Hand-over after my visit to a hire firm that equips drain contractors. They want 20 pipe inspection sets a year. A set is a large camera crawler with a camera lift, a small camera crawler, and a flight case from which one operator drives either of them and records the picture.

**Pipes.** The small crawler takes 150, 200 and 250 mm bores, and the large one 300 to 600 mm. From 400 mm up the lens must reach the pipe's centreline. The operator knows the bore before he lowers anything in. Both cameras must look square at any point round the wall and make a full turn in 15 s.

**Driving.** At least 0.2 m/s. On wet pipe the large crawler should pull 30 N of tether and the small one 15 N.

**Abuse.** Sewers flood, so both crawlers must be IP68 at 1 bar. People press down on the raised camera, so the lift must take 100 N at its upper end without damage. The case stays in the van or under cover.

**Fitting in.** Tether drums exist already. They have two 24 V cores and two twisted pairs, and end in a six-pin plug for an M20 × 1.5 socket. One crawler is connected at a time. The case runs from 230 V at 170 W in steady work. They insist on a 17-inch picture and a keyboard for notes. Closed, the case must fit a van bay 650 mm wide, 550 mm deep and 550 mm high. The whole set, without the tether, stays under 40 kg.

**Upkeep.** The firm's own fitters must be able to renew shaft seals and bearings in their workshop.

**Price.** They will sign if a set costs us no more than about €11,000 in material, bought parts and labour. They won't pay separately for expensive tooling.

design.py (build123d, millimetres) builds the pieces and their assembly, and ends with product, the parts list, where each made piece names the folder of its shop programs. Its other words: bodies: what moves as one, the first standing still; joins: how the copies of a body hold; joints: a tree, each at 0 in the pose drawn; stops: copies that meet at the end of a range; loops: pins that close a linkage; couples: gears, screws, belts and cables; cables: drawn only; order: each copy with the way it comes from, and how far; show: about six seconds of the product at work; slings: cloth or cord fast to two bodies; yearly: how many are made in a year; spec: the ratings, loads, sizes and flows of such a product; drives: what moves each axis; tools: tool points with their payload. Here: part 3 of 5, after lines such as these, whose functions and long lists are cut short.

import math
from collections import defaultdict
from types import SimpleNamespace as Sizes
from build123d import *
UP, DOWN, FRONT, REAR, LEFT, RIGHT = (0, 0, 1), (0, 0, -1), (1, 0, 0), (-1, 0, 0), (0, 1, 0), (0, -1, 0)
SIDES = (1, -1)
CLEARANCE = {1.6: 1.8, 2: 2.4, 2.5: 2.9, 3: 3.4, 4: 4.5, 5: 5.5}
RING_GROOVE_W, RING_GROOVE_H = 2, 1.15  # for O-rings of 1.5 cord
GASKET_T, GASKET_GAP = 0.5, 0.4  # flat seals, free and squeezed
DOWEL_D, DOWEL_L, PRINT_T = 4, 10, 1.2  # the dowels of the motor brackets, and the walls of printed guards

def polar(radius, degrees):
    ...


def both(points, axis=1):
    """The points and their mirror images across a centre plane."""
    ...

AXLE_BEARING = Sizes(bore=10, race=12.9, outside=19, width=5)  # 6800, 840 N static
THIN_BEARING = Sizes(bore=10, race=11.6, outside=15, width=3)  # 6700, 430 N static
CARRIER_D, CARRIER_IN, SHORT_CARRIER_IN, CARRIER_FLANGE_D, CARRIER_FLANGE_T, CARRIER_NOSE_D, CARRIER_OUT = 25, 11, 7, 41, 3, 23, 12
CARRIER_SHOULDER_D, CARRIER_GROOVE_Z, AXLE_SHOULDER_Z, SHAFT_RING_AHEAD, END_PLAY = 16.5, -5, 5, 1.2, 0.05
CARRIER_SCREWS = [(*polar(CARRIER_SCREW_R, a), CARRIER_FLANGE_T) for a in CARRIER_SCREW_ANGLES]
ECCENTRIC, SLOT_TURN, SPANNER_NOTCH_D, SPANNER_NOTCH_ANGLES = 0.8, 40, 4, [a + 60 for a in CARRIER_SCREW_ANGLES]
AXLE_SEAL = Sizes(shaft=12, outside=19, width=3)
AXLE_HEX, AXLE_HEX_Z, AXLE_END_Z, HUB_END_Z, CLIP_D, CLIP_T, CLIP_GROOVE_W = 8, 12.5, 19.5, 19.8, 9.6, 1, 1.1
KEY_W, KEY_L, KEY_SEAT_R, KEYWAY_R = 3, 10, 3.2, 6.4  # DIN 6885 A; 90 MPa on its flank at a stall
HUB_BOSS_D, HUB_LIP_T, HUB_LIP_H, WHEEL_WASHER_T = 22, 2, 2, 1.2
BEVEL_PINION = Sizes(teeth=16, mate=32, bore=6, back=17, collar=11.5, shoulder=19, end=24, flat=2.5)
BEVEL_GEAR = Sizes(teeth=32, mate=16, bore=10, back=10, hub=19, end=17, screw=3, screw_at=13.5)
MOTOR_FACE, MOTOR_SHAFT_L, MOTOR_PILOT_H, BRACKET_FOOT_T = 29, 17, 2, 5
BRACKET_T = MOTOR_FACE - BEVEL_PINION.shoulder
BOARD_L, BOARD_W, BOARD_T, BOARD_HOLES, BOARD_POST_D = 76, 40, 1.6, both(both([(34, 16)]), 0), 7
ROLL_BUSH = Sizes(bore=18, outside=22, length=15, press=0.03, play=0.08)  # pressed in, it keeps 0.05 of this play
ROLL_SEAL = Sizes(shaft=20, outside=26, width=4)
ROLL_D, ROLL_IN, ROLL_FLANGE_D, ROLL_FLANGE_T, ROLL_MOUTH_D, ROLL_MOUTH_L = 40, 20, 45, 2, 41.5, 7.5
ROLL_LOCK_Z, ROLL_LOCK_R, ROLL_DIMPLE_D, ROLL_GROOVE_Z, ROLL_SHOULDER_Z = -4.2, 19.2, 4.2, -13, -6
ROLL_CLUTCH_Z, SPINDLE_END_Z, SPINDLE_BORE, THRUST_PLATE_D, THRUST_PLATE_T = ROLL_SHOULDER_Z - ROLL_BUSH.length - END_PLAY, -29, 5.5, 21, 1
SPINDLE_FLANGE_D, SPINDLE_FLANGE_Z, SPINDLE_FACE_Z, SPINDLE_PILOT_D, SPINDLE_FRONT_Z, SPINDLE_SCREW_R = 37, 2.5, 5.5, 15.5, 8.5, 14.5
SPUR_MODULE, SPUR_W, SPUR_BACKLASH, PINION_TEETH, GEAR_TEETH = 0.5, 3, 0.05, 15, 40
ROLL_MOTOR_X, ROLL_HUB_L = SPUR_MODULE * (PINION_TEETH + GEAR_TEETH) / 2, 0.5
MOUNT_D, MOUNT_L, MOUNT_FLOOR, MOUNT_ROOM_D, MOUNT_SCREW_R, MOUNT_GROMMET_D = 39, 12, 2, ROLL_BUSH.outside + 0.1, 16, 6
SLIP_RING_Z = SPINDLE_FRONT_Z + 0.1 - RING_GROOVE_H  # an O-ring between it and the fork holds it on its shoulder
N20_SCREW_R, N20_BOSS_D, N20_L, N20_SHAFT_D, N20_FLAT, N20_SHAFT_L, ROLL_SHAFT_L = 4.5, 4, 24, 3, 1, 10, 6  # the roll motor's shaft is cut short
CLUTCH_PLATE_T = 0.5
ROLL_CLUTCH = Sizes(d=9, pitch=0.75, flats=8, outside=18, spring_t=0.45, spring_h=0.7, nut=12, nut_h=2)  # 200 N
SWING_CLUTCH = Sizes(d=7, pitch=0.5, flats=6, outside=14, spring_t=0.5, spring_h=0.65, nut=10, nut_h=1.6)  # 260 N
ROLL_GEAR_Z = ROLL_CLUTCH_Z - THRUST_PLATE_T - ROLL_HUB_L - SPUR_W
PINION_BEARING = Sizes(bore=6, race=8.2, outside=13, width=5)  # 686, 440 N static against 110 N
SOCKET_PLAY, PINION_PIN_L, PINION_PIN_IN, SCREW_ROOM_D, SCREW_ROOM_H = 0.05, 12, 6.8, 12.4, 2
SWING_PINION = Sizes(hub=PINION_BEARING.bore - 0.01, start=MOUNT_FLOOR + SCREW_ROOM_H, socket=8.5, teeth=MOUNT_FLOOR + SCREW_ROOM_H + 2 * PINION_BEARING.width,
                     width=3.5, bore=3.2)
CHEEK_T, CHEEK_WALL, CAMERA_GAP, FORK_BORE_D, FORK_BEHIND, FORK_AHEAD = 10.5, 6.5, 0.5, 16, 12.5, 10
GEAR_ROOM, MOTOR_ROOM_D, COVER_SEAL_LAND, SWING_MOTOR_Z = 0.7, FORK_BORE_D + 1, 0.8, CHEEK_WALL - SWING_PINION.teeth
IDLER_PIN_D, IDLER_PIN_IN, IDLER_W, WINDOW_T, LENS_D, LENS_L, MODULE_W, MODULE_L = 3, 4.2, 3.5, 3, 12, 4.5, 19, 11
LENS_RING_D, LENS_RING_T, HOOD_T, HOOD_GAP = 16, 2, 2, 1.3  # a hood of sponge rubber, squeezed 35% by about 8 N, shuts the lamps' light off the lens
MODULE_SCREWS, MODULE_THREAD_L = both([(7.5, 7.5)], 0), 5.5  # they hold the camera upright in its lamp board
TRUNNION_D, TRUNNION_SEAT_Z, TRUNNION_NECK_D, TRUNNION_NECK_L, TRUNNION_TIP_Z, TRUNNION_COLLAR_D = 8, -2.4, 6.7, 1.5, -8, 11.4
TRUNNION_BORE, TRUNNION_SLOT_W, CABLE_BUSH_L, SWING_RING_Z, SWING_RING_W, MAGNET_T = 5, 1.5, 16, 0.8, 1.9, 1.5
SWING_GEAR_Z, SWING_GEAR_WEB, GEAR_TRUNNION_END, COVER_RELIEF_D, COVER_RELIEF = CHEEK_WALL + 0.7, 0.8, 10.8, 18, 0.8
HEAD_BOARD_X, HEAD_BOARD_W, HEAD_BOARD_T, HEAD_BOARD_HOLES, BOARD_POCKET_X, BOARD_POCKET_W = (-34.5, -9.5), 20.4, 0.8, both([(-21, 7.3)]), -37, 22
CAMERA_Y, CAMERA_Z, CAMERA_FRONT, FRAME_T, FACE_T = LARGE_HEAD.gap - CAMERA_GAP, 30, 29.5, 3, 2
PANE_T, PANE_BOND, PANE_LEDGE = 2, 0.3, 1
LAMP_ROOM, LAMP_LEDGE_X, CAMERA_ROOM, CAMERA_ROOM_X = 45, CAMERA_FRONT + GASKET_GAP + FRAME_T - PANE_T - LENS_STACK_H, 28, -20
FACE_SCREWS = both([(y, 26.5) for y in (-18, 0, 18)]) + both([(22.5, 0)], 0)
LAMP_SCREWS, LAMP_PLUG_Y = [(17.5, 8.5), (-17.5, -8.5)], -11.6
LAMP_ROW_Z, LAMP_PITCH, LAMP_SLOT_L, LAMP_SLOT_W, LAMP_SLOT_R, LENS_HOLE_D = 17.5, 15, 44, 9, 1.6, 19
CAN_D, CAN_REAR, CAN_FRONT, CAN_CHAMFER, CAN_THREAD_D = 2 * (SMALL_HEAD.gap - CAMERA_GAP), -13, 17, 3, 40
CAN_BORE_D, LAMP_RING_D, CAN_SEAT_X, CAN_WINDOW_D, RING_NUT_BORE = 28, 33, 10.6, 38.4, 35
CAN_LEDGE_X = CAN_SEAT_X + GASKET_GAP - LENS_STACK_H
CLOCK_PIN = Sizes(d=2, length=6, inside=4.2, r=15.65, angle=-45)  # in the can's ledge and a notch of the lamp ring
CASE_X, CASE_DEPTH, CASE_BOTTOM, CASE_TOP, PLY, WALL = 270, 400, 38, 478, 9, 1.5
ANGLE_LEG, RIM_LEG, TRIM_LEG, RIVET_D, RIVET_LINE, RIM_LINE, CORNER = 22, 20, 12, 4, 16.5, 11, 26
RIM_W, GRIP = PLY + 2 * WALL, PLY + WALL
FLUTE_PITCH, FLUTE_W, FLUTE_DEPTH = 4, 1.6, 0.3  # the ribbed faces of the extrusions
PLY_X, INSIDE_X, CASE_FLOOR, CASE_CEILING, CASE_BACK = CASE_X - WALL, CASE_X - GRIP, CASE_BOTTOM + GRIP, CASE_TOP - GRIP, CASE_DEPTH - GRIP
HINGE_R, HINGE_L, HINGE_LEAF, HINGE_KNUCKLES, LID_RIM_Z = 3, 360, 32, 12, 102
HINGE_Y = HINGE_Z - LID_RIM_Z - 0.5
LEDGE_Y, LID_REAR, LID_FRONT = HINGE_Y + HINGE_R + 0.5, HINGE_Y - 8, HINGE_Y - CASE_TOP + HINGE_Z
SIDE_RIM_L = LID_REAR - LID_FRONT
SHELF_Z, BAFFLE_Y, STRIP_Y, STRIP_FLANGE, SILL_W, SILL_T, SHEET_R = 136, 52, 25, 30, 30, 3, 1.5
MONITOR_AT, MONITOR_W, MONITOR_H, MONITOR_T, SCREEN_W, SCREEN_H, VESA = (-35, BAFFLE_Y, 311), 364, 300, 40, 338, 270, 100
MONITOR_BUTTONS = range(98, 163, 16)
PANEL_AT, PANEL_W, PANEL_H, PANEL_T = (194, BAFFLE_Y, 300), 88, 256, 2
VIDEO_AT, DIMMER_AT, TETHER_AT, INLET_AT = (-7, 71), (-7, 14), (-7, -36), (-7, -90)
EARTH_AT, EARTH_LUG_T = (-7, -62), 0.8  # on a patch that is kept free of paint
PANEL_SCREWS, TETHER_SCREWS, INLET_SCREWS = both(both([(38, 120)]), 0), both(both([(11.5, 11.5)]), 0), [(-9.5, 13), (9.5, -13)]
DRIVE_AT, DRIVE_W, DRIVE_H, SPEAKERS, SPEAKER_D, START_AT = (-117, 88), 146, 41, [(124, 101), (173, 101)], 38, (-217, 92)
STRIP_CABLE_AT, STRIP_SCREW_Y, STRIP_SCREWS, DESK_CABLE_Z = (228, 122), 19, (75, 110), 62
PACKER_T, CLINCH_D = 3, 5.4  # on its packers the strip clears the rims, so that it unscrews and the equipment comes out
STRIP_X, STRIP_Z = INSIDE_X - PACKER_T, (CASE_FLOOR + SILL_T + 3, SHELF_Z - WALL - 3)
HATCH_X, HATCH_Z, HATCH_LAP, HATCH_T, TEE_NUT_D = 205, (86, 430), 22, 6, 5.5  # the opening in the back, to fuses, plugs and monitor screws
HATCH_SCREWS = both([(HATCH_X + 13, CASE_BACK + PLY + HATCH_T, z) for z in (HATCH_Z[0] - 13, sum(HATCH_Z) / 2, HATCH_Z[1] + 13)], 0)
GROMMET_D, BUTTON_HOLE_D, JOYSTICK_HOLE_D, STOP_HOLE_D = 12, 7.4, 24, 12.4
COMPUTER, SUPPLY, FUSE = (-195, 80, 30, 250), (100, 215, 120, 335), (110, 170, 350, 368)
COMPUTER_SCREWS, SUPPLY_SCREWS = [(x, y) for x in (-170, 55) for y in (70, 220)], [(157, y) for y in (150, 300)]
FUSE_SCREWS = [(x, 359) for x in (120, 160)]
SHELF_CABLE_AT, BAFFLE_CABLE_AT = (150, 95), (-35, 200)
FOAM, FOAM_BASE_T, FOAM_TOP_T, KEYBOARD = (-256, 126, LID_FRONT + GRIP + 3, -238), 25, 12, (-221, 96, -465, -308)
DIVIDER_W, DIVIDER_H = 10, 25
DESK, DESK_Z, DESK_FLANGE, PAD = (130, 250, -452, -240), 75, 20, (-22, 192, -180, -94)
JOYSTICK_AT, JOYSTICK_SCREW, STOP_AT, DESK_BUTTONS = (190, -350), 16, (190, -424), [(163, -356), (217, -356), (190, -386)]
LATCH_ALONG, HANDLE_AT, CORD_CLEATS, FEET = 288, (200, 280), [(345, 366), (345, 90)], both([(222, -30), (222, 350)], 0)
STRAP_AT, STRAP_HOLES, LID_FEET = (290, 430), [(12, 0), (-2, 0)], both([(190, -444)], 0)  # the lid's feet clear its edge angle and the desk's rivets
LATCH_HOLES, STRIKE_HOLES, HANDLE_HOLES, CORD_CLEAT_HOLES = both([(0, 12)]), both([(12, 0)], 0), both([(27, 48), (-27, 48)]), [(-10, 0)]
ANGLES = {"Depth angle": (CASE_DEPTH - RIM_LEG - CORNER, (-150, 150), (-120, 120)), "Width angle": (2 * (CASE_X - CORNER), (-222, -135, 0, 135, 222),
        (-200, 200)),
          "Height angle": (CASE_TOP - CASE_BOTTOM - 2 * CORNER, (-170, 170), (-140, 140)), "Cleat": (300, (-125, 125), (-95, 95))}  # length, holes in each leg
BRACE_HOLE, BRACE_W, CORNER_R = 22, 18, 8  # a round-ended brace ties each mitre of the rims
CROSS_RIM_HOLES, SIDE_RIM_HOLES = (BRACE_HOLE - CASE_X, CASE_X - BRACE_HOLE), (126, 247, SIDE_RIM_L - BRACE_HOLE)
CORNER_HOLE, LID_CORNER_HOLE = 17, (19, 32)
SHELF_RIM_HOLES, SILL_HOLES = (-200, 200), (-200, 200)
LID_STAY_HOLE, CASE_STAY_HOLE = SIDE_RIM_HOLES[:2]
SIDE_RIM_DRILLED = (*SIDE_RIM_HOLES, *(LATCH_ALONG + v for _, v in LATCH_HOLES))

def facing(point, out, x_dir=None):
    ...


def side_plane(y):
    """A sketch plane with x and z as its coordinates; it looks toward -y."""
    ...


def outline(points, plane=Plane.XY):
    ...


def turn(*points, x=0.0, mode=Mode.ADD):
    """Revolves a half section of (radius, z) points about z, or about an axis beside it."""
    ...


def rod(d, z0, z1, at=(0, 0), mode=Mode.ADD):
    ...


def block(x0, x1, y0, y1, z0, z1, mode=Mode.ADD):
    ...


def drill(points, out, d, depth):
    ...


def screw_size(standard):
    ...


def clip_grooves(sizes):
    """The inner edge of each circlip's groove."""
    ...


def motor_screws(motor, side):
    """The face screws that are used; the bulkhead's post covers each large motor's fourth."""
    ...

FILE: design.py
# Flight case: where its fittings and rivets sit
def edge_frame(corner, a, b):
    return facing(corner, Vector(a).cross(Vector(b)), a)


def direction(frame, way):
    return (frame * Pos(way)).position - frame.position


trims, rivets = [], []  # (piece, place, stage); (head, outward, grip, stage). The case is riveted stage by stage, while both ends of a rivet lie open


def rivet(frame, points, out, grip, stage):
    rivets.extend(((frame * Pos(p)).position, direction(frame, out), grip, stage) for p in points)


def angle_at(piece, corner, a, b, stage, carried=None):
    """carried: the panel on a cleat, whose rivets are set from the plywood's side."""
    frame, (_, first, second), face = edge_frame(corner, a, b), ANGLES[piece], -PLY if carried else 0
    trims.append((piece, frame, stage))
    rivet(frame, [(RIVET_LINE, face, z) for z in first], RIGHT, GRIP, carried or stage)
    rivet(frame, [(face, RIVET_LINE, z) for z in second], REAR, GRIP, stage)


def rim_at(piece, corner, a, b, holes, stage="rims", stay=None):
    frame = edge_frame(corner, a, b)
    trims.append((piece, frame, stage))
    for z in holes:
        rivet(frame, [(0, RIM_LINE, z)], REAR, *((RIM_W + WALL, f"{stage} stay") if abs(z) == stay else (RIM_W, stage)))


def fitting_at(piece, frame, holes, stage="shell", thickness=WALL, through=PLY):
    trims.append((piece, frame, stage))
    rivet(frame, [(*p, thickness) for p in holes], UP, through + thickness, stage)


for side in SIDES:
    inward, x = (-side, 0, 0), side * CASE_X
    for z, way, stage in ((CASE_TOP, DOWN, "top"), (CASE_BOTTOM, UP, "shell")):
        angle_at("Depth angle", (x, RIM_LEG + ANGLES["Depth angle"][0] / 2, z), inward, way, stage)
        frame = facing((x, CASE_DEPTH, z), way, inward if side * way[2] > 0 else RIGHT)
        trims.append(("Corner", frame, stage))
        for p, out in (((0, CORNER_HOLE, CORNER_HOLE), REAR), ((CORNER_HOLE, 0, CORNER_HOLE), RIGHT), ((CORNER_HOLE, CORNER_HOLE, 0), DOWN)):
            rivet(frame, [p], out, GRIP, stage)
    angle_at("Height angle", (x, CASE_DEPTH, (CASE_TOP + CASE_BOTTOM) / 2), inward, RIGHT, "shell")
    angle_at("Height angle", (x, LID_FRONT + CORNER + ANGLES["Height angle"][0] / 2, CASE_BOTTOM), inward, UP, "lid")
    angle_at("Cleat", (side * INSIDE_X, 225, SHELF_Z), inward, DOWN, "cleats", "shelf")
    angle_at("Cleat", (side * INSIDE_X, BAFFLE_Y + PLY, 306), inward, LEFT, "cleats", "baffle")
    rim_at("Right rim" if side > 0 else "Left rim", (x, 0, CASE_TOP - SIDE_RIM_L), inward, LEFT, [-side * z for z in SIDE_RIM_HOLES[:2]], stay=CASE_STAY_HOLE)
    rim_at("Left rim" if side > 0 else "Right rim", (x, LID_REAR, LID_RIM_Z), inward, DOWN, [side * z for z in SIDE_RIM_HOLES[:2]], "lid", LID_STAY_HOLE)
    frame = facing((x, LID_FRONT, CASE_BOTTOM), UP, LEFT if side > 0 else FRONT)
    trims.append(("Lid corner", frame, "lid"))
    for p, out in (((0, *LID_CORNER_HOLE), REAR), ((LID_CORNER_HOLE[0], 0, LID_CORNER_HOLE[1]), RIGHT), ((CORNER_HOLE, CORNER_HOLE, 0), DOWN)):
        rivet(frame, [p], out, GRIP, "lid")
    wall = lambda y, z, x_dir=LEFT: facing((side * PLY_X, y, z), (side, 0, 0), x_dir)
    fitting_at("Latch", facing((x, RIM_LINE, CASE_TOP - SIDE_RIM_L + LATCH_ALONG), (side, 0, 0), LEFT), LATCH_HOLES, "rims", through=RIM_W)
    fitting_at("Latch strike", facing((x, LID_REAR - LATCH_ALONG, LID_RIM_Z - RIM_LINE), (side, 0, 0), LEFT), STRIKE_HOLES, "lid", through=RIM_W)
    fitting_at("Handle", wall(*HANDLE_AT, UP), HANDLE_HOLES)
    fitting_at("Strap", wall(*STRAP_AT, UP), STRAP_HOLES)
    for y, z in CORD_CLEATS:
        fitting_at("Cord cleat", wall(y, z, UP if z > HANDLE_AT[1] else DOWN), CORD_CLEAT_HOLES)
angle_at("Width angle", (0, CASE_DEPTH, CASE_TOP), DOWN, RIGHT, "top")
angle_at("Width angle", (0, CASE_DEPTH, CASE_BOTTOM), UP, RIGHT, "shell")
angle_at("Width angle", (0, LID_FRONT, CASE_BOTTOM), UP, LEFT, "lid")
rim_at("Cross rim", (0, 0, CASE_TOP), DOWN, LEFT, [])
rim_at("Cross rim", (0, LID_FRONT, LID_RIM_Z), LEFT, DOWN, [], "lid")

for side in SIDES:
    for y, z, along, stage in ((RIM_LINE, CASE_TOP, DOWN, "rims"), (LID_FRONT, LID_RIM_Z - RIM_LINE, LEFT, "lid")):
        frame = edge_frame((side * CASE_X, y, z), (-side, 0, 0), along)
        trims.append(("Rim brace", frame, stage))
        for p, out in (((BRACE_HOLE, -WALL, 0), RIGHT), ((-WALL, BRACE_HOLE, 0), REAR)):
            rivet(frame, [p], out, RIM_W + WALL, stage)
rim_at("Shelf rim", (0, 0, SHELF_Z + GRIP), DOWN, LEFT, SHELF_RIM_HOLES)
fitting_at("Sill", Pos(0, STRIP_Y - SILL_W / 2, CASE_FLOOR), [(x, 0) for x in SILL_HOLES], thickness=SILL_T)
for feet, stage in ((FEET, "shell"), (LID_FEET, "lid feet")):
    for x, y in feet:
        fitting_at("Foot", facing((x, y, CASE_BOTTOM + WALL), DOWN), [(0, 0)], stage, SILL_T)
HINGE_HOLES = [(x, HINGE_LEAF - 10) for x in (-150, 0, 150)]
for way, stage in ((1, "case hinge"), (-1, "lid hinge")):
    rivet(Pos(), [(x, HINGE_Y + way * y, CASE_BOTTOM) for x, y in HINGE_HOLES], DOWN, GRIP, stage)
DESK_RIVETS = [(x, y, CASE_FLOOR + WALL) for x in (150, 230) for y in (DESK[2] - 13, DESK[3] + 13)]
rivet(Pos(), DESK_RIVETS, UP, GRIP, "lid")


def panel(x0, x1, y0, y1, z0, z1):
    """A plywood panel, with a hole for each rivet that passes through it."""
    block(x0, x1, y0, y1, z0, z1)
    for head, out, grip, _ in rivets:
        middle = head - out * grip / 2
        if x0 < middle.X < x1 and y0 < middle.Y < y1 and z0 < middle.Z < z1:
            drill([head], out, RIVET_D + 0.1, grip)


def make_case_top():
    with BuildPart() as part:
        panel(-PLY_X, PLY_X, WALL, CASE_DEPTH - WALL, CASE_CEILING, CASE_CEILING + PLY)
    return part.part


def make_case_bottom():
    with BuildPart() as part:
        panel(-PLY_X, PLY_X, LEDGE_Y, CASE_DEPTH - WALL, CASE_FLOOR - PLY, CASE_FLOOR)
        drill([(*p, CASE_FLOOR) for p in COMPUTER_SCREWS + SUPPLY_SCREWS + FUSE_SCREWS], UP, CLEARANCE[4], PLY)
    return part.part


def strip_screws(x):
    return [(x, STRIP_Y + STRIP_SCREW_Y, z) for z in STRIP_SCREWS]


def make_case_side():
    with BuildPart() as part:
        panel(INSIDE_X, PLY_X, WALL, CASE_DEPTH - WALL, CASE_FLOOR, CASE_CEILING)
        drill(strip_screws(PLY_X), FRONT, CLEARANCE[4], PLY)
    return part.part


def hatch_outline(y, lap):
    with BuildSketch(side_plane(y)) as sketch:
        with Locations((0, sum(HATCH_Z) / 2)):
            RectangleRounded(2 * (HATCH_X + lap), HATCH_Z[1] - HATCH_Z[0] + 2 * lap, 10)
    return sketch.sketch


def make_case_back():
    with BuildPart() as part:
        panel(-INSIDE_X, INSIDE_X, CASE_BACK, CASE_BACK + PLY, CASE_FLOOR, CASE_CEILING)
        extrude(hatch_outline(CASE_BACK, 0), PLY, dir=LEFT, mode=Mode.SUBTRACT)
        drill(HATCH_SCREWS, LEFT, TEE_NUT_D, HATCH_T + PLY)
    return part.part


def make_hatch():
    with BuildPart() as part:
        extrude(hatch_outline(CASE_BACK + PLY, HATCH_LAP), HATCH_T, dir=LEFT)
        with BuildSketch(side_plane(CASE_BACK + PLY)):  # air for computer and monitor
            with Locations((0, HATCH_Z[0] + 25), (0, HATCH_Z[1] - 25)), GridLocations(30, 0, 11, 1):
                SlotOverall(44, 8, rotation=90)
        extrude(amount=-HATCH_T, mode=Mode.SUBTRACT)
        drill(HATCH_SCREWS, LEFT, CLEARANCE[4], HATCH_T)
    return part.part


def make_packer():
    with BuildPart() as part:
        block(0, STRIP_FLANGE, *STRIP_Z, 0, PACKER_T)
        drill([(STRIP_SCREW_Y, z, PACKER_T) for z in STRIP_SCREWS], UP, CLEARANCE[4] + 0.5, PACKER_T)
    return part.part


def make_shelf():
    with BuildPart() as part:
        panel(WALL - INSIDE_X, INSIDE_X - WALL, WALL, CASE_BACK - 0.5, SHELF_Z, SHELF_Z + PLY)
        drill([(*SHELF_CABLE_AT, SHELF_Z + PLY)], UP, 40, PLY)
    return part.part


VESA_SCREWS = [(MONITOR_AT[0] + u, BAFFLE_Y + PLY, MONITOR_AT[2] + v) for u, v in both(both([(VESA / 2, VESA / 2)]), 0)]


def make_baffle():
    with BuildPart() as part:
        panel(0.5 - INSIDE_X, INSIDE_X - 0.5, BAFFLE_Y, BAFFLE_Y + PLY, SHELF_Z + PLY, CASE_CEILING - 0.5)
        with BuildSketch(side_plane(BAFFLE_Y)):
            with Locations((PANEL_AT[0] + VIDEO_AT[0], PANEL_AT[2] - 10)):
                RectangleRounded(42, 200, 5)
            with Locations(BAFFLE_CABLE_AT):
                Circle(20)
        extrude(amount=-PLY, mode=Mode.SUBTRACT)
        drill(VESA_SCREWS, LEFT, CLEARANCE[4], PLY)
        drill([(PANEL_AT[0] + u, BAFFLE_Y, PANEL_AT[2] + v) for u, v in PANEL_SCREWS], RIGHT, 2, PLY)
    return part.part


def make_lid_floor():
    with BuildPart() as part:
        panel(-PLY_X, PLY_X, LID_FRONT + WALL, LID_REAR, CASE_FLOOR - PLY, CASE_FLOOR)
    return part.part


def make_lid_front():
    with BuildPart() as part:
        panel(-PLY_X, PLY_X, LID_FRONT + WALL, LID_FRONT + GRIP, CASE_FLOOR, LID_RIM_Z - WALL)
    return part.part


def make_lid_side():
    with BuildPart() as part:
        panel(INSIDE_X, PLY_X, LID_FRONT + GRIP, LID_REAR - WALL, CASE_FLOOR, LID_RIM_Z - WALL)
    return part.part


def make_pad():
    with BuildPart() as part:
        block(*PAD, CASE_FLOOR, CASE_FLOOR + 3)
    return part.part


def make_foam_base():
    with BuildPart() as part:
        block(*FOAM, 0, FOAM_BASE_T)
    return part.part


def make_foam_top():
    x0, x1, y0, y1 = KEYBOARD
    with BuildPart() as part:
        block(*FOAM, 0, FOAM_TOP_T)
        with BuildSketch():
            with Locations(((x0 + x1) / 2, (y0 + y1) / 2)):
                RectangleRounded(x1 - x0, y1 - y0, 8)
        extrude(amount=FOAM_TOP_T, mode=Mode.SUBTRACT)
    return part.part


def flutes(width):
    """The grooves across a ribbed face, as points along it and into it."""
    return [(middle + u, v) for middle in range(FLUTE_PITCH, round(width) - 1, FLUTE_PITCH) for u, v in ((-FLUTE_W / 2, 0), (0, FLUTE_DEPTH), (FLUTE_W / 2, 0))]


def corner_section(width, leg, *inside):
    """An extrusion whose outer faces, on the x and y axes, are ribbed."""
    return [(0, 0), *flutes(width), (width, 0), *inside, (WALL, WALL), (WALL, leg), (0, leg), *[(v, u) for u, v in reversed(flutes(leg))]]


def angle_section(width=ANGLE_LEG, leg=ANGLE_LEG):
    return corner_section(width, leg, (width, WALL))


def rim_section(leg):
    return corner_section(RIM_W, leg, (RIM_W, leg), (RIM_W - WALL, leg), (RIM_W - WALL, WALL))


def sill_section():
    """Its coordinates are y and z."""
    return [(-SILL_W / 2, 0), (SILL_W / 2, 0), (SILL_W / 2, SILL_T), *[(SILL_W / 2 + 1 - u, SILL_T - v) for u, v in flutes(SILL_W)], (-SILL_W / 2, SILL_T)]


def angle(piece):
    length, first, second = ANGLES[piece]
    with BuildPart() as part:
        extrude(outline(angle_section()), length / 2, both=True)
        drill([(RIVET_LINE, 0, z) for z in first], RIGHT, RIVET_D + 0.1, WALL)
        drill([(0, RIVET_LINE, z) for z in second], REAR, RIVET_D + 0.1, WALL)
    return part.part


def make_depth_angle():
    return angle("Depth angle")


def make_width_angle():
    return angle("Width angle")


def make_height_angle():
    return angle("Height angle")


def make_cleat():
    return angle("Cleat")


def channel(z0, z1, holes=(), mitres=(0, 0), leg=RIM_LEG):
    """A rim over the plywood's edge; x = 0 is the outside of the case."""
    with BuildPart() as part:
        extrude(outline([(0, z0), (RIM_W, z0 + RIM_W * mitres[0]), (RIM_W, z1 - RIM_W * mitres[1]), (0, z1)], Plane.XZ), leg, dir=LEFT)
        extrude(outline(rim_section(leg), Plane.XY.offset(z0)), z1 - z0, dir=UP, mode=Mode.INTERSECT)
        if holes:
            drill([(0, RIM_LINE, z) for z in holes], REAR, RIVET_D + 0.1, RIM_W)
    return part.part


def make_cross_rim():
    return channel(-CASE_X, CASE_X, CROSS_RIM_HOLES, (1, 1))


def make_left_rim():
    return channel(0, SIDE_RIM_L, SIDE_RIM_DRILLED, (0, 1))


def make_right_rim():
    with BuildPart() as part:
        add(mirror(make_left_rim(), Plane.XY, mode=Mode.PRIVATE))
    return part.part


def make_shelf_rim():
    return channel(WALL - INSIDE_X, INSIDE_X - WALL, SHELF_RIM_HOLES)


def make_end_trim():
    return channel(0, LID_RIM_Z - RIM_LEG - CASE_FLOOR, leg=TRIM_LEG)


def make_divider():
    with BuildPart() as part:
        extrude(outline(angle_section(DIVIDER_W, DIVIDER_H)), FOAM[3] - FOAM[2], dir=UP)
    return part.part


def make_sill():
    with BuildPart() as part:
        extrude(outline(sill_section(), Plane.YZ), INSIDE_X - WALL, both=True)
        drill([(x, 0, SILL_T) for x in SILL_HOLES], UP, RIVET_D + 0.1, SILL_T)
    return part.part


def bent_section(points, plane):
    """Sheet of one thickness along this middle line."""
    with BuildSketch(plane) as sketch:
        with BuildLine():
            FilletPolyline(*points, radius=SHEET_R + WALL / 2)
        trace(line_width=WALL)
    return sketch.sketch


def make_front_strip():
    x, y = STRIP_X - WALL / 2, STRIP_Y + WALL / 2
    with BuildPart() as part:
        extrude(bent_section([(-x, STRIP_Y + STRIP_FLANGE), (-x, y), (x, y), (x, STRIP_Y + STRIP_FLANGE)], Plane.XY.offset(STRIP_Z[0])),
                STRIP_Z[1] - STRIP_Z[0], dir=UP)
        with BuildSketch(side_plane(STRIP_Y)):
            with Locations(DRIVE_AT):
                Rectangle(DRIVE_W + 1, DRIVE_H + 1)
            for points, d in ((SPEAKERS, SPEAKER_D + 0.4), ([START_AT], BUTTON_HOLE_D), ([STRIP_CABLE_AT], GROMMET_D)):
                with Locations(*points):
                    Circle(d / 2)
        extrude(amount=-WALL, mode=Mode.SUBTRACT)
        drill(strip_screws(PLY_X), FRONT, CLINCH_D, 2 * PLY_X)
    return part.part


JOYSTICK_SCREWS = both(both([(JOYSTICK_SCREW, JOYSTICK_SCREW)]), 0)


def make_desk_panel():
    x0, x1, y0, y1 = DESK
    low, high = CASE_FLOOR + WALL / 2, DESK_Z - WALL / 2
    with BuildPart() as part:
        extrude(bent_section([(y0 - DESK_FLANGE, low), (y0 + WALL / 2, low), (y0 + WALL / 2, high), (y1 - WALL / 2, high), (y1 - WALL / 2, low),
                              (y1 + DESK_FLANGE, low)], Plane.YZ.offset(x0)), x1 - x0, dir=FRONT)
        for points, d in (([JOYSTICK_AT], JOYSTICK_HOLE_D), ([STOP_AT], STOP_HOLE_D), (DESK_BUTTONS, BUTTON_HOLE_D),
                          ([(JOYSTICK_AT[0] + u, JOYSTICK_AT[1] + v) for u, v in JOYSTICK_SCREWS], CLEARANCE[3])):
            drill([(*p, DESK_Z) for p in points], UP, d, WALL)
        drill([(STRIP_CABLE_AT[0], y1, DESK_CABLE_Z)], LEFT, GROMMET_D, WALL)
        drill(DESK_RIVETS, UP, RIVET_D + 0.2, WALL)
    return part.part


def around(centre, offsets, z):
    return [(centre[0] + u, centre[1] + v, z) for u, v in offsets]


def make_socket_panel():
    with BuildPart() as part:
        with BuildSketch():
            RectangleRounded(PANEL_W, PANEL_H, 4)
            for points, d in (([VIDEO_AT, DIMMER_AT], 10.4), ([TETHER_AT, INLET_AT], 22), (PANEL_SCREWS, 3.2), ([EARTH_AT], CLEARANCE[4])):
                with Locations(*points):
                    Circle(d / 2, mode=Mode.SUBTRACT)
        extrude(amount=PANEL_T)
        drill(around(TETHER_AT, TETHER_SCREWS, PANEL_T) + around(INLET_AT, INLET_SCREWS, PANEL_T), UP, CLEARANCE[3], PANEL_T)
    return part.part


# Bought fittings and equipment of the case
def make_rivet(grip):
    with BuildPart() as part:
        with BuildSketch(Plane.XZ):
            with BuildLine():
                Polyline((3.5, 0), (RIVET_D / 2, 0), (RIVET_D / 2, -grip), (3.5, -grip))
                TangentArc((0, -grip - 2.4), (3.5, -grip), tangent=(1, 0))
                Line((0, -grip - 2.4), (0, 2.4))
                TangentArc((0, 2.4), (3.5, 0), tangent=(1, 0))
            make_face()
        revolve(axis=Axis.Z)
    return part.part


def make_tapping_screw():
    with BuildPart() as part:
        turn((0, -9.5), (0.3, -9.5), (1.45, -7.2), (1.45, 0), (2.75, 0), (2.75, 1.3), (1.8, 2.4), (0, 2.4))
    return part.part


def make_tee_nut():
    with BuildPart() as part:
        turn((2, 1), (7.5, 1), (7.5, 0), (TEE_NUT_D / 2 + 0.025, 0), (TEE_NUT_D / 2 + 0.025, -7), (2, -7))
    return part.part


def make_clinch_nut():
    with BuildPart() as part:
        turn((2, 2), (3.95, 2), (3.95, 0), (CLINCH_D / 2, 0), (CLINCH_D / 2, -0.9), (2, -0.9))
    return part.part


def corner(height, wall_hole):
    with BuildPart() as part:
        block(0, CORNER, 0, CORNER, 0, height)
        fillet([e for e in part.edges() if sum(abs(v) < 1e-6 for v in e.center()) == 2], 2.5)
        block(WALL, CORNER, WALL, CORNER, WALL, height, mode=Mode.SUBTRACT)
        fillet([e for e in part.edges().group_by(Axis.Z)[-1] if max(e.center().X, e.center().Y) > CORNER - 0.1], CORNER_R)
        for p, out in (((0, *wall_hole), REAR), ((wall_hole[0], 0, wall_hole[1]), RIGHT), ((CORNER_HOLE, CORNER_HOLE, 0), DOWN)):
            drill([p], out, RIVET_D + 0.1, WALL)
    return part.part


def make_rim_brace():
    with BuildPart() as part:
        block(-WALL, BRACE_HOLE + BRACE_W / 2, -WALL, BRACE_HOLE + BRACE_W / 2, -BRACE_W / 2, BRACE_W / 2)
        fillet(part.edges().filter_by(Axis.Z).sort_by_distance((0, 0, 0))[0], WALL)
        block(0, 2 * BRACE_HOLE, 0, 2 * BRACE_HOLE, -BRACE_W, BRACE_W, mode=Mode.SUBTRACT)
        fillet([e for e in part.edges() if abs(e.length - WALL) < 0.01], CORNER_R)
        for p, out in (((BRACE_HOLE, -WALL, 0), RIGHT), ((-WALL, BRACE_HOLE, 0), REAR)):
            drill([p], out, RIVET_D + 0.1, WALL)
    return part.part


def make_corner():
    return corner(CORNER, (CORNER_HOLE, CORNER_HOLE))


def make_lid_corner():
    return corner(LID_RIM_Z - RIM_LEG - CASE_BOTTOM, LID_CORNER_HOLE)


def base_plate(length, width, holes):
    with BuildSketch() as sketch:
        RectangleRounded(length, width, 4)
        with Locations(*holes):
            Circle(RIVET_D / 2 + 0.05, mode=Mode.SUBTRACT)
    extrude(sketch.sketch, WALL)


def make_latch():
    """Its slide stands open; folded forward, the slide's window goes over the strike's lug. Drawn as one solid"""
    with BuildPart() as part:
        base_plate(18, 38, LATCH_HOLES)
        with BuildSketch(Plane.YZ.offset(4)):
            with Locations((0, 20.25)):
                RectangleRounded(38, 38.5, 5)
            with Locations((0, 33)):
                Rectangle(16, 8, mode=Mode.SUBTRACT)
        extrude(amount=3)
        with Locations(facing((5.5, 0, 6), LEFT)):
            Cylinder(3, 30)
        with Locations(facing((9, 0, 19), FRONT)):
            Cylinder(9, 6)
    return part.part


def make_latch_strike():
    with BuildPart() as part:
        base_plate(38, 18, STRIKE_HOLES)
        block(-7, 7, -3, 3, WALL, 9)
    return part.part


def make_handle():
    with BuildPart() as part:
        base_plate(70, 110, HANDLE_HOLES)
        with BuildLine(Plane.XY.offset(7)) as bail:
            FilletPolyline((18, -36), (-30, -36), (-30, 36), (18, 36), radius=8)
        with BuildSketch(Plane(bail.line @ 0, z_dir=bail.line % 0)):
            Circle(3)
        sweep(path=bail.line)
        block(12, 24, -41, 41, WALL, 11)
        with Locations(facing((-30, 0, 9), LEFT)):
            Cylinder(8, 54)
    return part.part


def make_cord_cleat():
    with BuildPart() as part:
        base_plate(34, 16, CORD_CLEAT_HOLES)
        block(-3, 3, -6, 6, WALL, 13)
        block(-3, 17, -6, 6, 13, 16)
    return part.part


def make_strap():
    """Folded up under its end plate, with buckle and hook in the bundle. Drawn as one solid"""
    with BuildPart() as part:
        base_plate(36, 25, STRAP_HOLES)
        block(-90, -10, -12.5, 12.5, 0, 15)
    return part.part


def make_foot():
    with BuildPart() as part:
        turn((RIVET_D / 2 + 0.05, 0), (21, 0), (17, CASE_BOTTOM + WALL), (11, CASE_BOTTOM + WALL), (11, SILL_T), (RIVET_D / 2 + 0.05, SILL_T))
    return part.part


def hinge_leaf(way):
    """z runs along the pin, x across the leaves and y up."""
    pitch = HINGE_L / HINGE_KNUCKLES
    with BuildPart() as part:
        block(way * (HINGE_R + 0.2), way * HINGE_LEAF, -HINGE_R, WALL - HINGE_R, -HINGE_L / 2, HINGE_L / 2)
        for k in range(way < 0, HINGE_KNUCKLES, 2):
            z0, z1 = k * pitch - HINGE_L / 2 + 0.1, (k + 1) * pitch - HINGE_L / 2 - 0.1
            rod(2 * HINGE_R, z0, z1)
            block(0, way * HINGE_LEAF, -HINGE_R, WALL - HINGE_R, z0, z1)
        rod(2.9 if way > 0 else 3, -HINGE_L / 2, HINGE_L / 2, mode=Mode.ADD if way > 0 else Mode.SUBTRACT)
        drill([(way * y, -HINGE_R, x) for x, y in HINGE_HOLES], RIGHT, RIVET_D + 0.1, WALL)
    return part.part


def make_case_leaf():
    return hinge_leaf(1)


def make_lid_leaf():
    return hinge_leaf(-1)


def make_stay():
    ends = [(RIM_LINE, CASE_TOP - SIDE_RIM_L + CASE_STAY_HOLE), (LID_REAR - LID_STAY_HOLE, LID_RIM_Z - RIM_LINE)]
    a, b = (Vector(WALL / 2, *p) for p in ends)
    with BuildPart() as part:
        with Locations(facing((a + b) / 2, b - a)):
            Cylinder(0.7, (b - a).length)
        with Locations(facing(a, FRONT), facing(b, FRONT)):
            Cylinder(5, WALL)
            Cylinder(RIVET_D / 2 + 0.05, WALL, mode=Mode.SUBTRACT)
    return part.part


def make_monitor():
    with BuildPart() as part:
        with BuildSketch():
            RectangleRounded(MONITOR_W, MONITOR_H, 3)
        extrude(amount=MONITOR_T)
        block(-SCREEN_W / 2, SCREEN_W / 2, 2 - SCREEN_H / 2, 2 + SCREEN_H / 2, MONITOR_T - 5, MONITOR_T, mode=Mode.SUBTRACT)
        for x in MONITOR_BUTTONS:
            rod(6, MONITOR_T, MONITOR_T + 0.8, (x, 8.5 - MONITOR_H / 2))
        drill([(*p, 0) for p in both(both([(VESA / 2, VESA / 2)]), 0)], DOWN, 4, 10)
    return part.part


def make_screen():
    with BuildPart() as part:
        block(1.5 - SCREEN_W / 2, SCREEN_W / 2 - 1.5, 3.5 - SCREEN_H / 2, 0.5 + SCREEN_H / 2, MONITOR_T - 5, MONITOR_T - 2)
    return part.part


def make_keyboard():
    x0, x1, y0, y1 = KEYBOARD
    with BuildPart() as part:
        with BuildSketch():
            RectangleRounded(x1 - x0, y1 - y0, 8)
        extrude(amount=21)
        fillet(part.edges().group_by(Axis.Z)[-1], 4)
        block(-149, 149, -58, 66, 17, 21, mode=Mode.SUBTRACT)
        with BuildSketch(Plane.XY.offset(21)):  # the hot keys
            with Locations((-55, 70.3)), GridLocations(15, 0, 7, 1):
                SlotOverall(11, 6)
        extrude(amount=2.5)
    return part.part


def make_keys():
    rows = [[1] * 3 + [1.5, 5.5] + [1] * 5 + [0.5], [2.25] + [1] * 10 + [1.25, 1, 1], [1.75] + [1] * 11 + [1.75, 1], [1.5] + [1] * 13 + [1],
            [1] * 13 + [1.5, 1], [15.5 / 18] * 18]
    with BuildPart() as part:
        block(-149, 149, -58, 66, 17, 19)
        with BuildSketch(Plane.XY.offset(19)):
            for row, widths in enumerate(rows):
                for k, width in enumerate(widths):
                    with Locations((19 * (sum(widths[:k]) + width / 2 - 7.75), 20 * row - 46)):
                        Rectangle(19 * width - 4, 15)
        extrude(amount=6)
    return part.part


def cabinet(extent, height, screws):
    with BuildPart() as part:
        block(*extent, CASE_FLOOR, CASE_FLOOR + height)
        drill([(*p, CASE_FLOOR) for p in screws], DOWN, 4, 10)
    return part.part


def make_computer():
    return cabinet(COMPUTER, 80, COMPUTER_SCREWS)


def make_supply():
    return cabinet(SUPPLY, 50, SUPPLY_SCREWS)


def make_tether_fuse():
    return cabinet(FUSE, 35, FUSE_SCREWS)


def make_disc_drive():
    with BuildPart() as part:
        block(-DRIVE_W / 2, DRIVE_W / 2, -DRIVE_H / 2, DRIVE_H / 2, 0, COMPUTER[2] - STRIP_Y + 2)
        top = COMPUTER[2] - STRIP_Y + 2
        with BuildSketch(Plane.XY.offset(top)):  # the tray
            with Locations((0, 7)):
                Rectangle(130, 19)
                Rectangle(128, 17, mode=Mode.SUBTRACT)
        extrude(amount=-1, mode=Mode.SUBTRACT)
        block(48, 64, -14, -9, top, top + 1)
        drill([(28, -11.5, top)], UP, 3, 0.5)  # the busy light
        drill([(32, -5, top)], UP, 1.5, 2)  # the pinhole that frees the tray
    return part.part


def make_earth_lug():
    with BuildPart() as part:
        rod(8, 0, EARTH_LUG_T)
        block(0, 10, -2, 2, 0, EARTH_LUG_T)
        rod(4.3, 0, EARTH_LUG_T, mode=Mode.SUBTRACT)
    return part.part


def make_grommet(hole, bore, wall, lip):
    r, rim = hole / 2, hole / 2 + lip
    with BuildPart() as part:
        turn((bore / 2, 0.75 * lip), (rim, 0.75 * lip), (rim, 0), (r, 0), (r, -wall), (rim, -wall), (rim, -wall - 0.75 * lip), (bore / 2, -wall - 0.75 * lip))
    return part.part


def make_speaker():
    with BuildPart() as part:
        rod(SPEAKER_D, -25, 0)
        rod(48, 0, 7)
        fillet(part.edges().group_by(Axis.Z)[-1], 4)
        block(-7, 7, -12, -8, 7, 9)
    return part.part


def make_push_button():
    with BuildPart() as part:
        turn((0, -12), (4.75, -12), (4.75, 0), (3.5, 0), (3.5, 5), (2, 5), (2, 10), (0, 10))
    return part.part


def make_joystick():
    with BuildPart() as part:
        block(-20, 20, -20, 20, -22, 0)
        turn((0, 0), (11.5, 0), (11.5, 3), (4, 13), (3, 20), (7, 24), (7, 30), (4, 33), (0, 33))
        drill([(*p, 0) for p in JOYSTICK_SCREWS], UP, 3, 8)
    return part.part


def make_stop_switch():
    with BuildPart() as part:
        turn((0, -20), (5, -20), (5, -8), (6, -8), (6, 0), (8.5, 0), (8.5, 12), (7, 14), (0, 14))
    return part.part


def make_video_socket():
    with BuildPart() as part:
        turn((0, -10), (5, -10), (5, 0), (7, 0), (7, 3), (4.8, 3), (4.8, 15), (3.8, 15), (3.8, 6), (0, 6))
    return part.part


def make_dimmer():
    with BuildPart() as part:
        turn((0, -16), (4.5, -16), (4.5, -10), (5, -10), (5, 0), (8, 0), (8, 13), (7, 14), (0, 14))
    return part.part


def flanged_socket(width, height, screws):
    with BuildPart() as part:
        with BuildSketch():
            RectangleRounded(width, height, 3)
        extrude(amount=2)
        rod(21.5, -24, 5)
        rod(17, -8, 5, mode=Mode.SUBTRACT)
        rod(9, -8, 1)
        drill([(*p, 2) for p in screws], UP, 3.2, 2)
    return part.part


def make_case_socket():
    return flanged_socket(31, 31, TETHER_SCREWS)


def make_mains_inlet():
    return flanged_socket(27, 35, INLET_SCREWS)


# Putting it together: each copy's place and body, and the steps that bring it there
places, bodies = defaultdict(list), defaultdict(list, case=[])
joins, joints, couples, loops, drives, cables, tools = [], [], [], [], [], [], []
SCREWS = {"Carrier screw": "ISO10642 M3x8", "Deck screw": "ISO10642 M3x12", "Deck end screw": "ISO10642 M4x12", "Foot screw": "ISO10642 M4x10",
          "Foot top screw": "ISO4762 M4x30", "Bulkhead screw": "ISO4762 M4x35", "Large motor screw": "ISO7380 M3x14", "Motor screw": "ISO4762 M2x14",
          "Shoe screw": "ISO4762 M3x20", "Cover screw": "ISO10642 M2.5x8", "Face screw": "ISO10642 M2.5x12", "Spindle screw": "ISO10642 M3x10",
          "Wheel screw": "ISO7380 M5x10", "Disc screw": "ISO4762 M4x20", "Board screw": "ISO4762 M3x8", "Lamp screw": "ISO4762 M2x6",
          "Head board screw": "ISO4762 M2x4", "Mount screw": "ISO4762 M2.5x20", "Head motor screw": "ISO4762 M1.6x4", "Hub set screw": "ISO4026 M3x4",
          "Lock screw": "ISO4026 M4x10", "Eccentric screw": "ISO7380 M3x8", "Equipment screw": "ISO7380 M4x16", "Socket screw": "ISO7380 M3x8",
          "Earth screw": "ISO7380 M4x10"}


def fit(piece, place, body):
    places[piece].append(place)
    bodies[body].append(name := f"{piece}-{len(places[piece])}")
    return name


def at(frame, *point):
    return list((frame * Pos(*point)).position)


def put(names, frame=Pos(), way=UP, travel=80):
    return {"put": [names] if isinstance(names, str) else names, "from": list(direction(frame, way)), "travel": travel}


def group(name, *steps):
    return {"group": name, "steps": list(steps)}


def fasten(piece, frame, points, out, body, travel=40):
    return put([fit(piece, frame * facing(p, out), body) for p in points], frame, out, travel)


def set_screw(frame, z, body):
    """A hub's set screw from +x, whose tip bears on the key."""
    return fasten("Hub set screw", frame, [(KEY_SEAT_R + KEY_W + screw_size(SCREWS["Hub set screw"])[1], 0, z)], FRONT, body)


def joined(a, b, how):
    joins.append([a, b, how])
    return a


def hinge(name, on, frame, axis=UP, point=(0, 0, 0), **more):
    joints.append({"name": name, "type": "hinge", "on": on, "moves": name, "at": at(frame, *point), "axis": list(direction(frame, axis)), **more})


def bearing(kind, place, body, turning, housing=None, shaft=None):
    """A ball bearing is pressed into its housing or onto its shaft, by that ring; the other ring slides in."""
    outer, inner = fit(f"{kind} outer ring", place, body), fit(f"{kind} inner ring", place, turning)
    joined(*((outer, housing) if housing else (inner, shaft)), "press")
    return [outer, inner]


def dowels(frame, points, hull, body):
    return put([joined(fit("Dowel", frame * Pos(x, y, z - DOWEL_L / 2), body), hull, "press") for x, y, z in points], frame)


def cable(d, *stops, finish="black rubber"):
    """stops: (body, frame, points), in the order that the cable passes them."""
    points = [(body, Vector(at(frame, *p))) for body, frame, run in stops for p in run]
    ways = [(points[min(k + 1, len(points) - 1)][1] - p).normalized() + (p - points[max(k - 1, 0)][1]).normalized() if 0 < k < len(points) - 1
            else points[max(k, 1)][1] - points[max(k, 1) - 1][1] for k, (_, p) in enumerate(points)]
    cables.append({"d": d, "finish": finish, "through": [[body, list(p), list(way.normalized())] for (body, p), way in zip(points, ways)]})


def cartridge(kind, sizes, frame, hull, name, side, turned=0):
    """One axle, built on the bench and pushed into the hull; it turns about the crawler's y."""
    spun, width, named = frame * Rot(0, 0, turned), AXLE_BEARING.width, lambda piece: piece if sizes.carrier == CARRIER_IN else f"Short {piece.lower()}"
    spigot, screw = (frame, "Carrier screw") if sizes.carrier == CARRIER_IN else (frame * Pos(ECCENTRIC, 0, 0), "Eccentric screw")
    housing, shaft = fit(named("Carrier"), frame, hull), fit(kind, spun, name)
    outer, inner = (bearing("Axle bearing", frame * Pos(0, 0, z), hull, name, shaft=shaft) for z in (AXLE_SHOULDER_Z - width, -sizes.carrier))
    hinge(name, hull, frame, (0, 0, side))
    return [
        group(f"{name} cartridge", put(shaft, frame), put(outer, frame, DOWN),
              put(fit(named("Spacer"), frame * Pos(0, 0, width - sizes.carrier), name), frame, DOWN), put(inner, frame, DOWN),
              *[put(joined(fit("Circlip", frame * Pos(0, 0, z + END_PLAY), name), shaft, "snap"), frame, DOWN) for z in clip_grooves(sizes)],
              *[put(joined(fit("Key", spun * Pos(0, 0, z), name), shaft, "press"), spun, FRONT) for z in sizes.keys],
              group(f"{name} carrier", put(housing, frame),
                    put(fit("Axle O-ring", frame * Pos(0, 0, AXLE_SHOULDER_Z + SHAFT_RING_AHEAD + RING_GROOVE_W / 2), hull), frame),
                    put(fit("Carrier O-ring", spigot * Pos(0, 0, CARRIER_GROOVE_Z + RING_GROOVE_W / 2), hull), frame, DOWN)),
              put(f"@{name} carrier", frame), put(joined(fit("Axle seal", frame * Pos(0, 0, CARRIER_OUT - AXLE_SEAL.width), hull), housing, "press"), frame)),
        put(f"@{name} cartridge", frame), fasten(screw, spigot, CARRIER_SCREWS, UP, hull)]


def wheel_fixing(frame, body):
    return [put(fit("Wheel washer", frame * Pos(0, 0, HUB_END_Z), body), frame), fasten("Wheel screw", frame, [(0, 0, HUB_END_Z + WHEEL_WASHER_T)], UP, body)]


def gearmotor(piece, motor, screw, pinion_bearing, crawler, hull, apex, toward, side, axle_name, rating):
    """A drive motor whose shaft points toward the apex, and the bevel gear that it turns."""
    back, name = tuple(-v for v in toward), axle_name.replace("axle", "motor")
    cone_frame, gear_frame = crawler * facing(apex, back, UP), crawler * facing(apex, (0, side, 0), UP)
    face = crawler * facing(Vector(apex) + Vector(back) * MOTOR_FACE, toward, UP)
    case, shaft = fit(piece, face, hull), fit(f"{piece} shaft", face, name)
    pinion, gear = fit("Bevel pinion", cone_frame, name), fit("Bevel gear", gear_frame, axle_name)
    hinge(name, hull, cone_frame, point=(0, 0, MOTOR_FACE))
    couples.append({"follows": name, "drive": axle_name, "ratio": -side * BEVEL_GEAR.teeth / BEVEL_PINION.teeth, "between": [pinion, gear]})
    drives.append({"joint": axle_name, "by": [case, shaft], **rating})
    rings = bearing(pinion_bearing, cone_frame * Pos(0, 0, BEVEL_PINION.shoulder), hull, name, shaft=pinion)
    bench = [put([case, shaft], face, DOWN), fasten(screw, face, [(*p, BRACKET_T) for p in motor_screws(motor, side)], UP, hull),
             group(f"{name} pinion", put(pinion, face), put(rings, face, DOWN)), put(f"@{name} pinion", face)]
    lowered = {"put": [gear], "path": [list(direction(gear_frame, (0, 0, 4))), [0, 0, 100]]}
    return bench, lowered, set_screw(gear_frame, BEVEL_GEAR.screw_at, axle_name)


def tail(fittings, crawler, hull):
    return [put(fit(piece, crawler * facing(point, REAR, UP), hull), crawler, REAR) for piece,
            point in (("Tether socket", fittings.socket), ("Air valve", fittings.valve), ("Towing eye", fittings.eye))]


def control_board(piece, frame, hull):
    return [put(fit(piece, frame, hull), frame), fasten("Board screw", frame, [(*p, BOARD_T) for p in BOARD_HOLES], UP, hull)]


def head_motor(kind, face, body, name):
    case, shaft = fit(f"{kind} motor", face, body), fit(f"{kind} motor shaft", face, name)
    hinge(name, body, face)
    return [case, shaft], [put([case, shaft], face, DOWN, 100), fasten("Head motor screw", face, both([(0, N20_SCREW_R, MOUNT_FLOOR)]), UP, body)]


def camera_and_lamp(piece, frame, body):
    """The lamp board with the camera screwed to it, and the hood on its lock ring."""
    board, lock = fit(piece, frame, body), fit("Lens ring", frame * Pos(0, 0, BOARD_T), body)
    hood = fit("Lens hood", frame * Pos(0, 0, BOARD_T + LENS_RING_T + (HOOD_GAP - HOOD_T) / 2), body)
    return [group(f"{body} lamp", put(board, frame), put(fit("Camera module", frame, body), frame, DOWN),
                  fasten("Lamp screw", frame, [(*p, BOARD_T) for p in MODULE_SCREWS], UP, body), put(lock, frame), put(hood, frame)),
            put(f"@{body} lamp", frame)]


def large_camera(frame, body):
    """Its housing, and the steps that fill and close it once it hangs in the fork."""
    lamp, glazed = frame * Pos(0, 0, LAMP_LEDGE_X), frame * Pos(0, 0, CAMERA_FRONT + GASKET_GAP)
    window_frame, face = fit("Window frame", glazed, body), glazed * Pos(0, 0, FRAME_T)
    panes = [joined(fit(piece, face * Pos(0, y, -PANE_T), body), window_frame, "glue") for piece, y in
             (("Window", 0), ("Lamp window", LAMP_ROW_Z), ("Lamp window", -LAMP_ROW_Z))]
    return fit("Camera housing", frame, body), LAMP_LEDGE_X, [
        *camera_and_lamp("Lamp board", lamp, body), fasten("Lamp screw", lamp, [(*p, BOARD_T) for p in LAMP_SCREWS], UP, body),
        put(fit("Window gasket", frame * Pos(0, 0, CAMERA_FRONT - 0.05), body), frame), group("windows", put(window_frame, face), put(panes, face)),
        put("@windows", face), put(fit("Face plate", face, body), face), fasten("Face screw", face, [(*p, FACE_T) for p in FACE_SCREWS], UP, body)]

def small_camera(frame, body):
    """A pin keeps the lamp ring from turning, and the window holds it on the ledge, through the hood."""
    can, window, ledge = fit("Camera can", frame, body), CAN_SEAT_X + GASKET_GAP, frame * Pos(0, 0, CAN_LEDGE_X)
    pin = joined(fit("Clock pin", ledge * Pos(*polar(CLOCK_PIN.r, CLOCK_PIN.angle), -CLOCK_PIN.inside), body), can, "press")
    return can, CAN_LEDGE_X, [
        put(pin, frame), *camera_and_lamp("Lamp ring", ledge, body),
        *[put(fit(piece, frame * Pos(0, 0, z), body), frame) for piece, z in
          (("Small window gasket", CAN_SEAT_X - 0.05), ("Small window", window), ("Ring nut", window + WINDOW_T))]]


def clutch(kind, sizes, face, body):
    """Keyed plate, disc spring and nut, stacked on this face of a gear."""
    stack = (("plate", 0), ("spring", CLUTCH_PLATE_T), ("nut", CLUTCH_PLATE_T + sizes.spring_h))
    return [put(fit(f"{kind} clutch {piece}", face * Pos(0, 0, z), body), face) for piece, z in stack]


def roll_unit(head, level, frame, base, roll):
    """The spindle goes on the fork's back, and carrier, clutch and motor on the spindle."""
    unit, seated = frame * facing((head.seat, 0, 0), FRONT, DOWN), level * facing((head.seat, 0, 0), FRONT, LEFT)
    spindle, housing, gear = fit("Spindle", unit, roll), fit("Roll carrier", seated, base), fit("Roll gear", unit * Pos(0, 0, ROLL_GEAR_Z), roll)
    rear, slip_ring = seated * Pos(0, 0, -ROLL_IN - MOUNT_L), unit * Pos(0, 0, SLIP_RING_Z)
    face = rear * Pos(ROLL_MOTOR_X, 0, 0)
    (motor, motor_steps), wheel = head_motor("Roll", face, base, f"{roll} motor"), fit("Roll pinion", face, f"{roll} motor")
    couples.append({"follows": f"{roll} motor", "drive": roll, "ratio": -GEAR_TEETH / PINION_TEETH, "between": [wheel, gear]})
    drives.append({"joint": roll, "by": motor, "rated": 0.35, "peak": 0.48, "speed": 32})
    bush = joined(fit("Roll bush", seated * Pos(0, 0, ROLL_SHOULDER_Z - ROLL_BUSH.length), base), housing, "press")
    pin = joined(fit("Pinion pin", seated * Pos(ROLL_MOTOR_X, 0, PINION_PIN_IN - ROLL_IN - PINION_PIN_L), base), housing, "press")
    return [group(f"{roll} spindle", put(spindle, unit), put([fit("Slip ring", slip_ring, roll), fit("Slip ring rotor", slip_ring, base)], unit),
                  put(fit("Slip ring pad", slip_ring * Pos(0, 0, RING_GROOVE_H / 2), roll), unit),
                  put(fit("Spindle O-ring", unit * Pos(0, 0, SPINDLE_FACE_Z + RING_GROOVE_H / 2), roll), unit)),
            put(f"@{roll} spindle", unit, DOWN), fasten("Spindle screw", unit, both([(SPINDLE_SCREW_R, 0, SPINDLE_FLANGE_Z)], 0), DOWN, roll),
            group(f"{roll} carrier", put(housing, seated),
                  put(fit("Roll shaft O-ring", seated * Pos(0, 0, ROLL_SHOULDER_Z + SHAFT_RING_AHEAD + RING_GROOVE_W / 2), base), seated),
                  put([bush, pin], seated, DOWN),
                  put(joined(fit("Roll seal", seated * Pos(0, 0, ROLL_FLANGE_T - ROLL_SEAL.width), base), housing, "press"), seated),
                  put(fit("Roll O-ring", seated * Pos(0, 0, ROLL_GROOVE_Z + RING_GROOVE_W / 2), base), seated, DOWN)),
            put(f"@{roll} carrier", unit, DOWN), put(fit("Thrust plate", unit * Pos(0, 0, ROLL_CLUTCH_Z - THRUST_PLATE_T), roll), unit, DOWN),
            put(gear, unit, DOWN), *clutch("Roll", ROLL_CLUTCH, unit * facing((0, 0, ROLL_GEAR_Z), DOWN, FRONT), roll), put(wheel, unit, DOWN),
            group(f"{roll} drive", put(fit("Roll mount", rear, base), rear), put(fit("Rotor grommet", rear * Pos(0, 0, MOUNT_FLOOR), base), rear, DOWN),
                  *motor_steps),
            put(f"@{roll} drive", unit, DOWN), fasten("Mount screw", rear, both([(0, MOUNT_SCREW_R, 0)]), DOWN, base)]


def head_leads(head, frame, sight, ledge, roll, swing):
    """Each is a twist of fine wires or a miniature coax, bent to 3.6, with a plug at its ends."""
    out, rise, board = lambda z: -head.gap - z, head.motor - 6.4, CHEEK_WALL + HEAD_BOARD_T + 1.5
    to_board = lambda x, z, socket: [(x, out(board - 3.6), z), (x + 1, out(board - 1), z), (x + 3.6, out(board), socket), (HEAD_BOARD_X[0], out(board), socket)]
    for z in (0, 2):
        cable(1.2, (roll, frame, [(head.seat + SLIP_RING_Z, 0, z - 1), (rise - 1, -1, z - 1), (rise, -3.6, z - 1), *to_board(rise, z, z + 1)]))
    end = head.gap + SWING_MOTOR_Z - N20_L
    cable(1.2, (roll, frame, [(head.motor, end, -3), (head.motor - 3, end - 9, -4.5), *to_board(head.motor - 4.3, -5, -6.3)]))
    back = ledge - MODULE_L
    for z, end in ((0.7, [(-6, 2, -8.3), (-2, 4, -7), (0, 5, back)]), (-0.7, [(-7.5, -5, -8.3), (-3, LAMP_PLUG_Y + 1, -7), (0, LAMP_PLUG_Y, ledge - 6)])):
        cable(1.2, (roll, frame, [(-16, out(board), z), (-9.5, out(9.5), z), (-3.1, out(10.4), z), (-0.5, out(9.3), z), (0.5, out(6.8), z)]),
              (swing, sight, [(out(TRUNNION_TIP_Z), z, 0), (-11.7, z, -1.1), (-10.6, z, -4), (-9.7, z, -6.6), *end]))


def camera_head(size, head, level, base, build_camera, rolled=0, swung=0):
    """Fork, camera and roll unit, built as the group "<size> head"."""
    roll, swing, named = f"{size} roll", f"{size} swing", lambda piece: piece if size == "large" else f"Small {piece.lower()}"
    frame = level * Rot(rolled, 0, 0)
    sight, cheeks = frame * Rot(0, swung, 0) * facing((0, 0, 0), FRONT, LEFT), [frame * facing((0, side * head.gap, 0), (0, side, 0), FRONT) for side in SIDES]
    hinge(roll, base, frame, FRONT, (head.seat, 0, 0))
    # The controller keeps this range by the head board's angle sensor; knocked past it, the camera meets the fork's base.
    hinge(swing, roll, frame, LEFT, range=[-90 - swung, 90 - swung])
    camera, ledge, camera_steps = build_camera(sight, swing)
    tools.append({"on": camera, "at": at(sight, 0, 0, CAMERA_FRONT if size == "large" else CAN_FRONT), "payload_kg": 0})

    body, gear = fit(named("Fork"), frame, roll), fit("Swing gear", cheeks[0] * Pos(0, 0, SWING_GEAR_Z), swing)
    trunnions = [fit(piece, place, swing) for piece, place in zip(("Gear trunnion", "Cable trunnion"), cheeks)]
    face = cheeks[0] * Pos(head.motor, 0, SWING_MOTOR_Z)
    (motor, motor_steps), driver = head_motor("Head", face, roll, f"{swing} motor"), fit("Swing pinion", face, f"{swing} motor")
    rings = [bearing("Swing pinion bearing", face * Pos(0, 0, SWING_PINION.start + k * PINION_BEARING.width), roll, f"{swing} motor", body) for k in range(2)]
    axis, board = cheeks[0] * Pos(head.idler, 0, CHEEK_WALL), cheeks[1] * Pos(0, 0, CHEEK_WALL)
    wheel = fit(named("Idler"), axis * Pos(0, 0, 0.2) * Rot(0, 0, 180 / head.idler_teeth), f"{swing} idler")
    hinge(f"{swing} idler", roll, axis, point=(0, 0, 2))
    couples.append({"follows": f"{swing} idler", "drive": swing, "ratio": -GEAR_TEETH / head.idler_teeth, "between": [wheel, gear]})
    couples.append({"follows": f"{swing} motor", "drive": f"{swing} idler", "ratio": -head.idler_teeth / PINION_TEETH, "between": [driver, wheel]})
    drives.append({"joint": swing, "by": motor, "rated": 0.33, "peak": 0.45, "speed": 32})
    steps = [put(body, frame), put(joined(fit("Idler pin", axis * Pos(0, 0, -IDLER_PIN_IN), roll), body, "press"), axis), *motor_steps,
             *[put(pair, face) for pair in rings], put(driver, face)]
    for place in cheeks:
        steps += [put(fit("Trunnion O-ring", place * Pos(0, 0, SWING_RING_Z + SWING_RING_W / 2), roll), place),
                  put(bearing("Swing bearing", place * Pos(0, 0, CHEEK_WALL - THIN_BEARING.width), roll, swing, body), place)]
    steps.append(put(camera, frame, FRONT, 100))
    for place, pin in zip(cheeks, trunnions):
        steps += [group(pin, put(pin, place), put(fit("Neck O-ring", place * Pos(0, 0, TRUNNION_SEAT_Z - TRUNNION_NECK_L / 2), swing), place, DOWN)),
                  put(f"@{pin}", place)]
    steps += [put(wheel, axis), put(gear, axis), *clutch("Swing", SWING_CLUTCH, cheeks[0] * Pos(0, 0, SWING_GEAR_Z + SWING_GEAR_WEB), swing),
              put([joined(fit(piece, cheeks[1] * Pos(0, 0, z), swing), trunnions[1], "glue") for piece, z in
                   (("Cable bush", SWING_GEAR_Z + MAGNET_T - CABLE_BUSH_L), ("Magnet", SWING_GEAR_Z))], board),
              *camera_steps, *roll_unit(head, level, frame, base, roll), put(fit("Head board", board, roll), board),
              fasten("Head board screw", board, [(*p, HEAD_BOARD_T) for p in HEAD_BOARD_HOLES], UP, roll)]
    for place in cheeks:
        steps += [put(fit(named("Cheek seal"), place * Pos(0, 0, CHEEK_T - RING_GROOVE_H / 2), roll), place),
                  put(fit(named("Cheek cover"), place * Pos(0, 0, CHEEK_T), roll), place),
                  fasten("Cover screw", place, [(*p, CHEEK_T + head.cover) for p in head.screws], UP, roll)]
    head_leads(head, frame, sight, ledge, roll, swing)
    return [group(f"{size} head", *steps), put(f"@{size} head", frame, FRONT, 150)]


def roll_locks(frame, x, body):
    return [fasten("Lock screw", frame, [(x + ROLL_LOCK_Z, 0, side * (ROLL_LOCK_R + screw_size(SCREWS["Lock screw"])[1]))], (0, 0, side),
                   body) for side in SIDES]
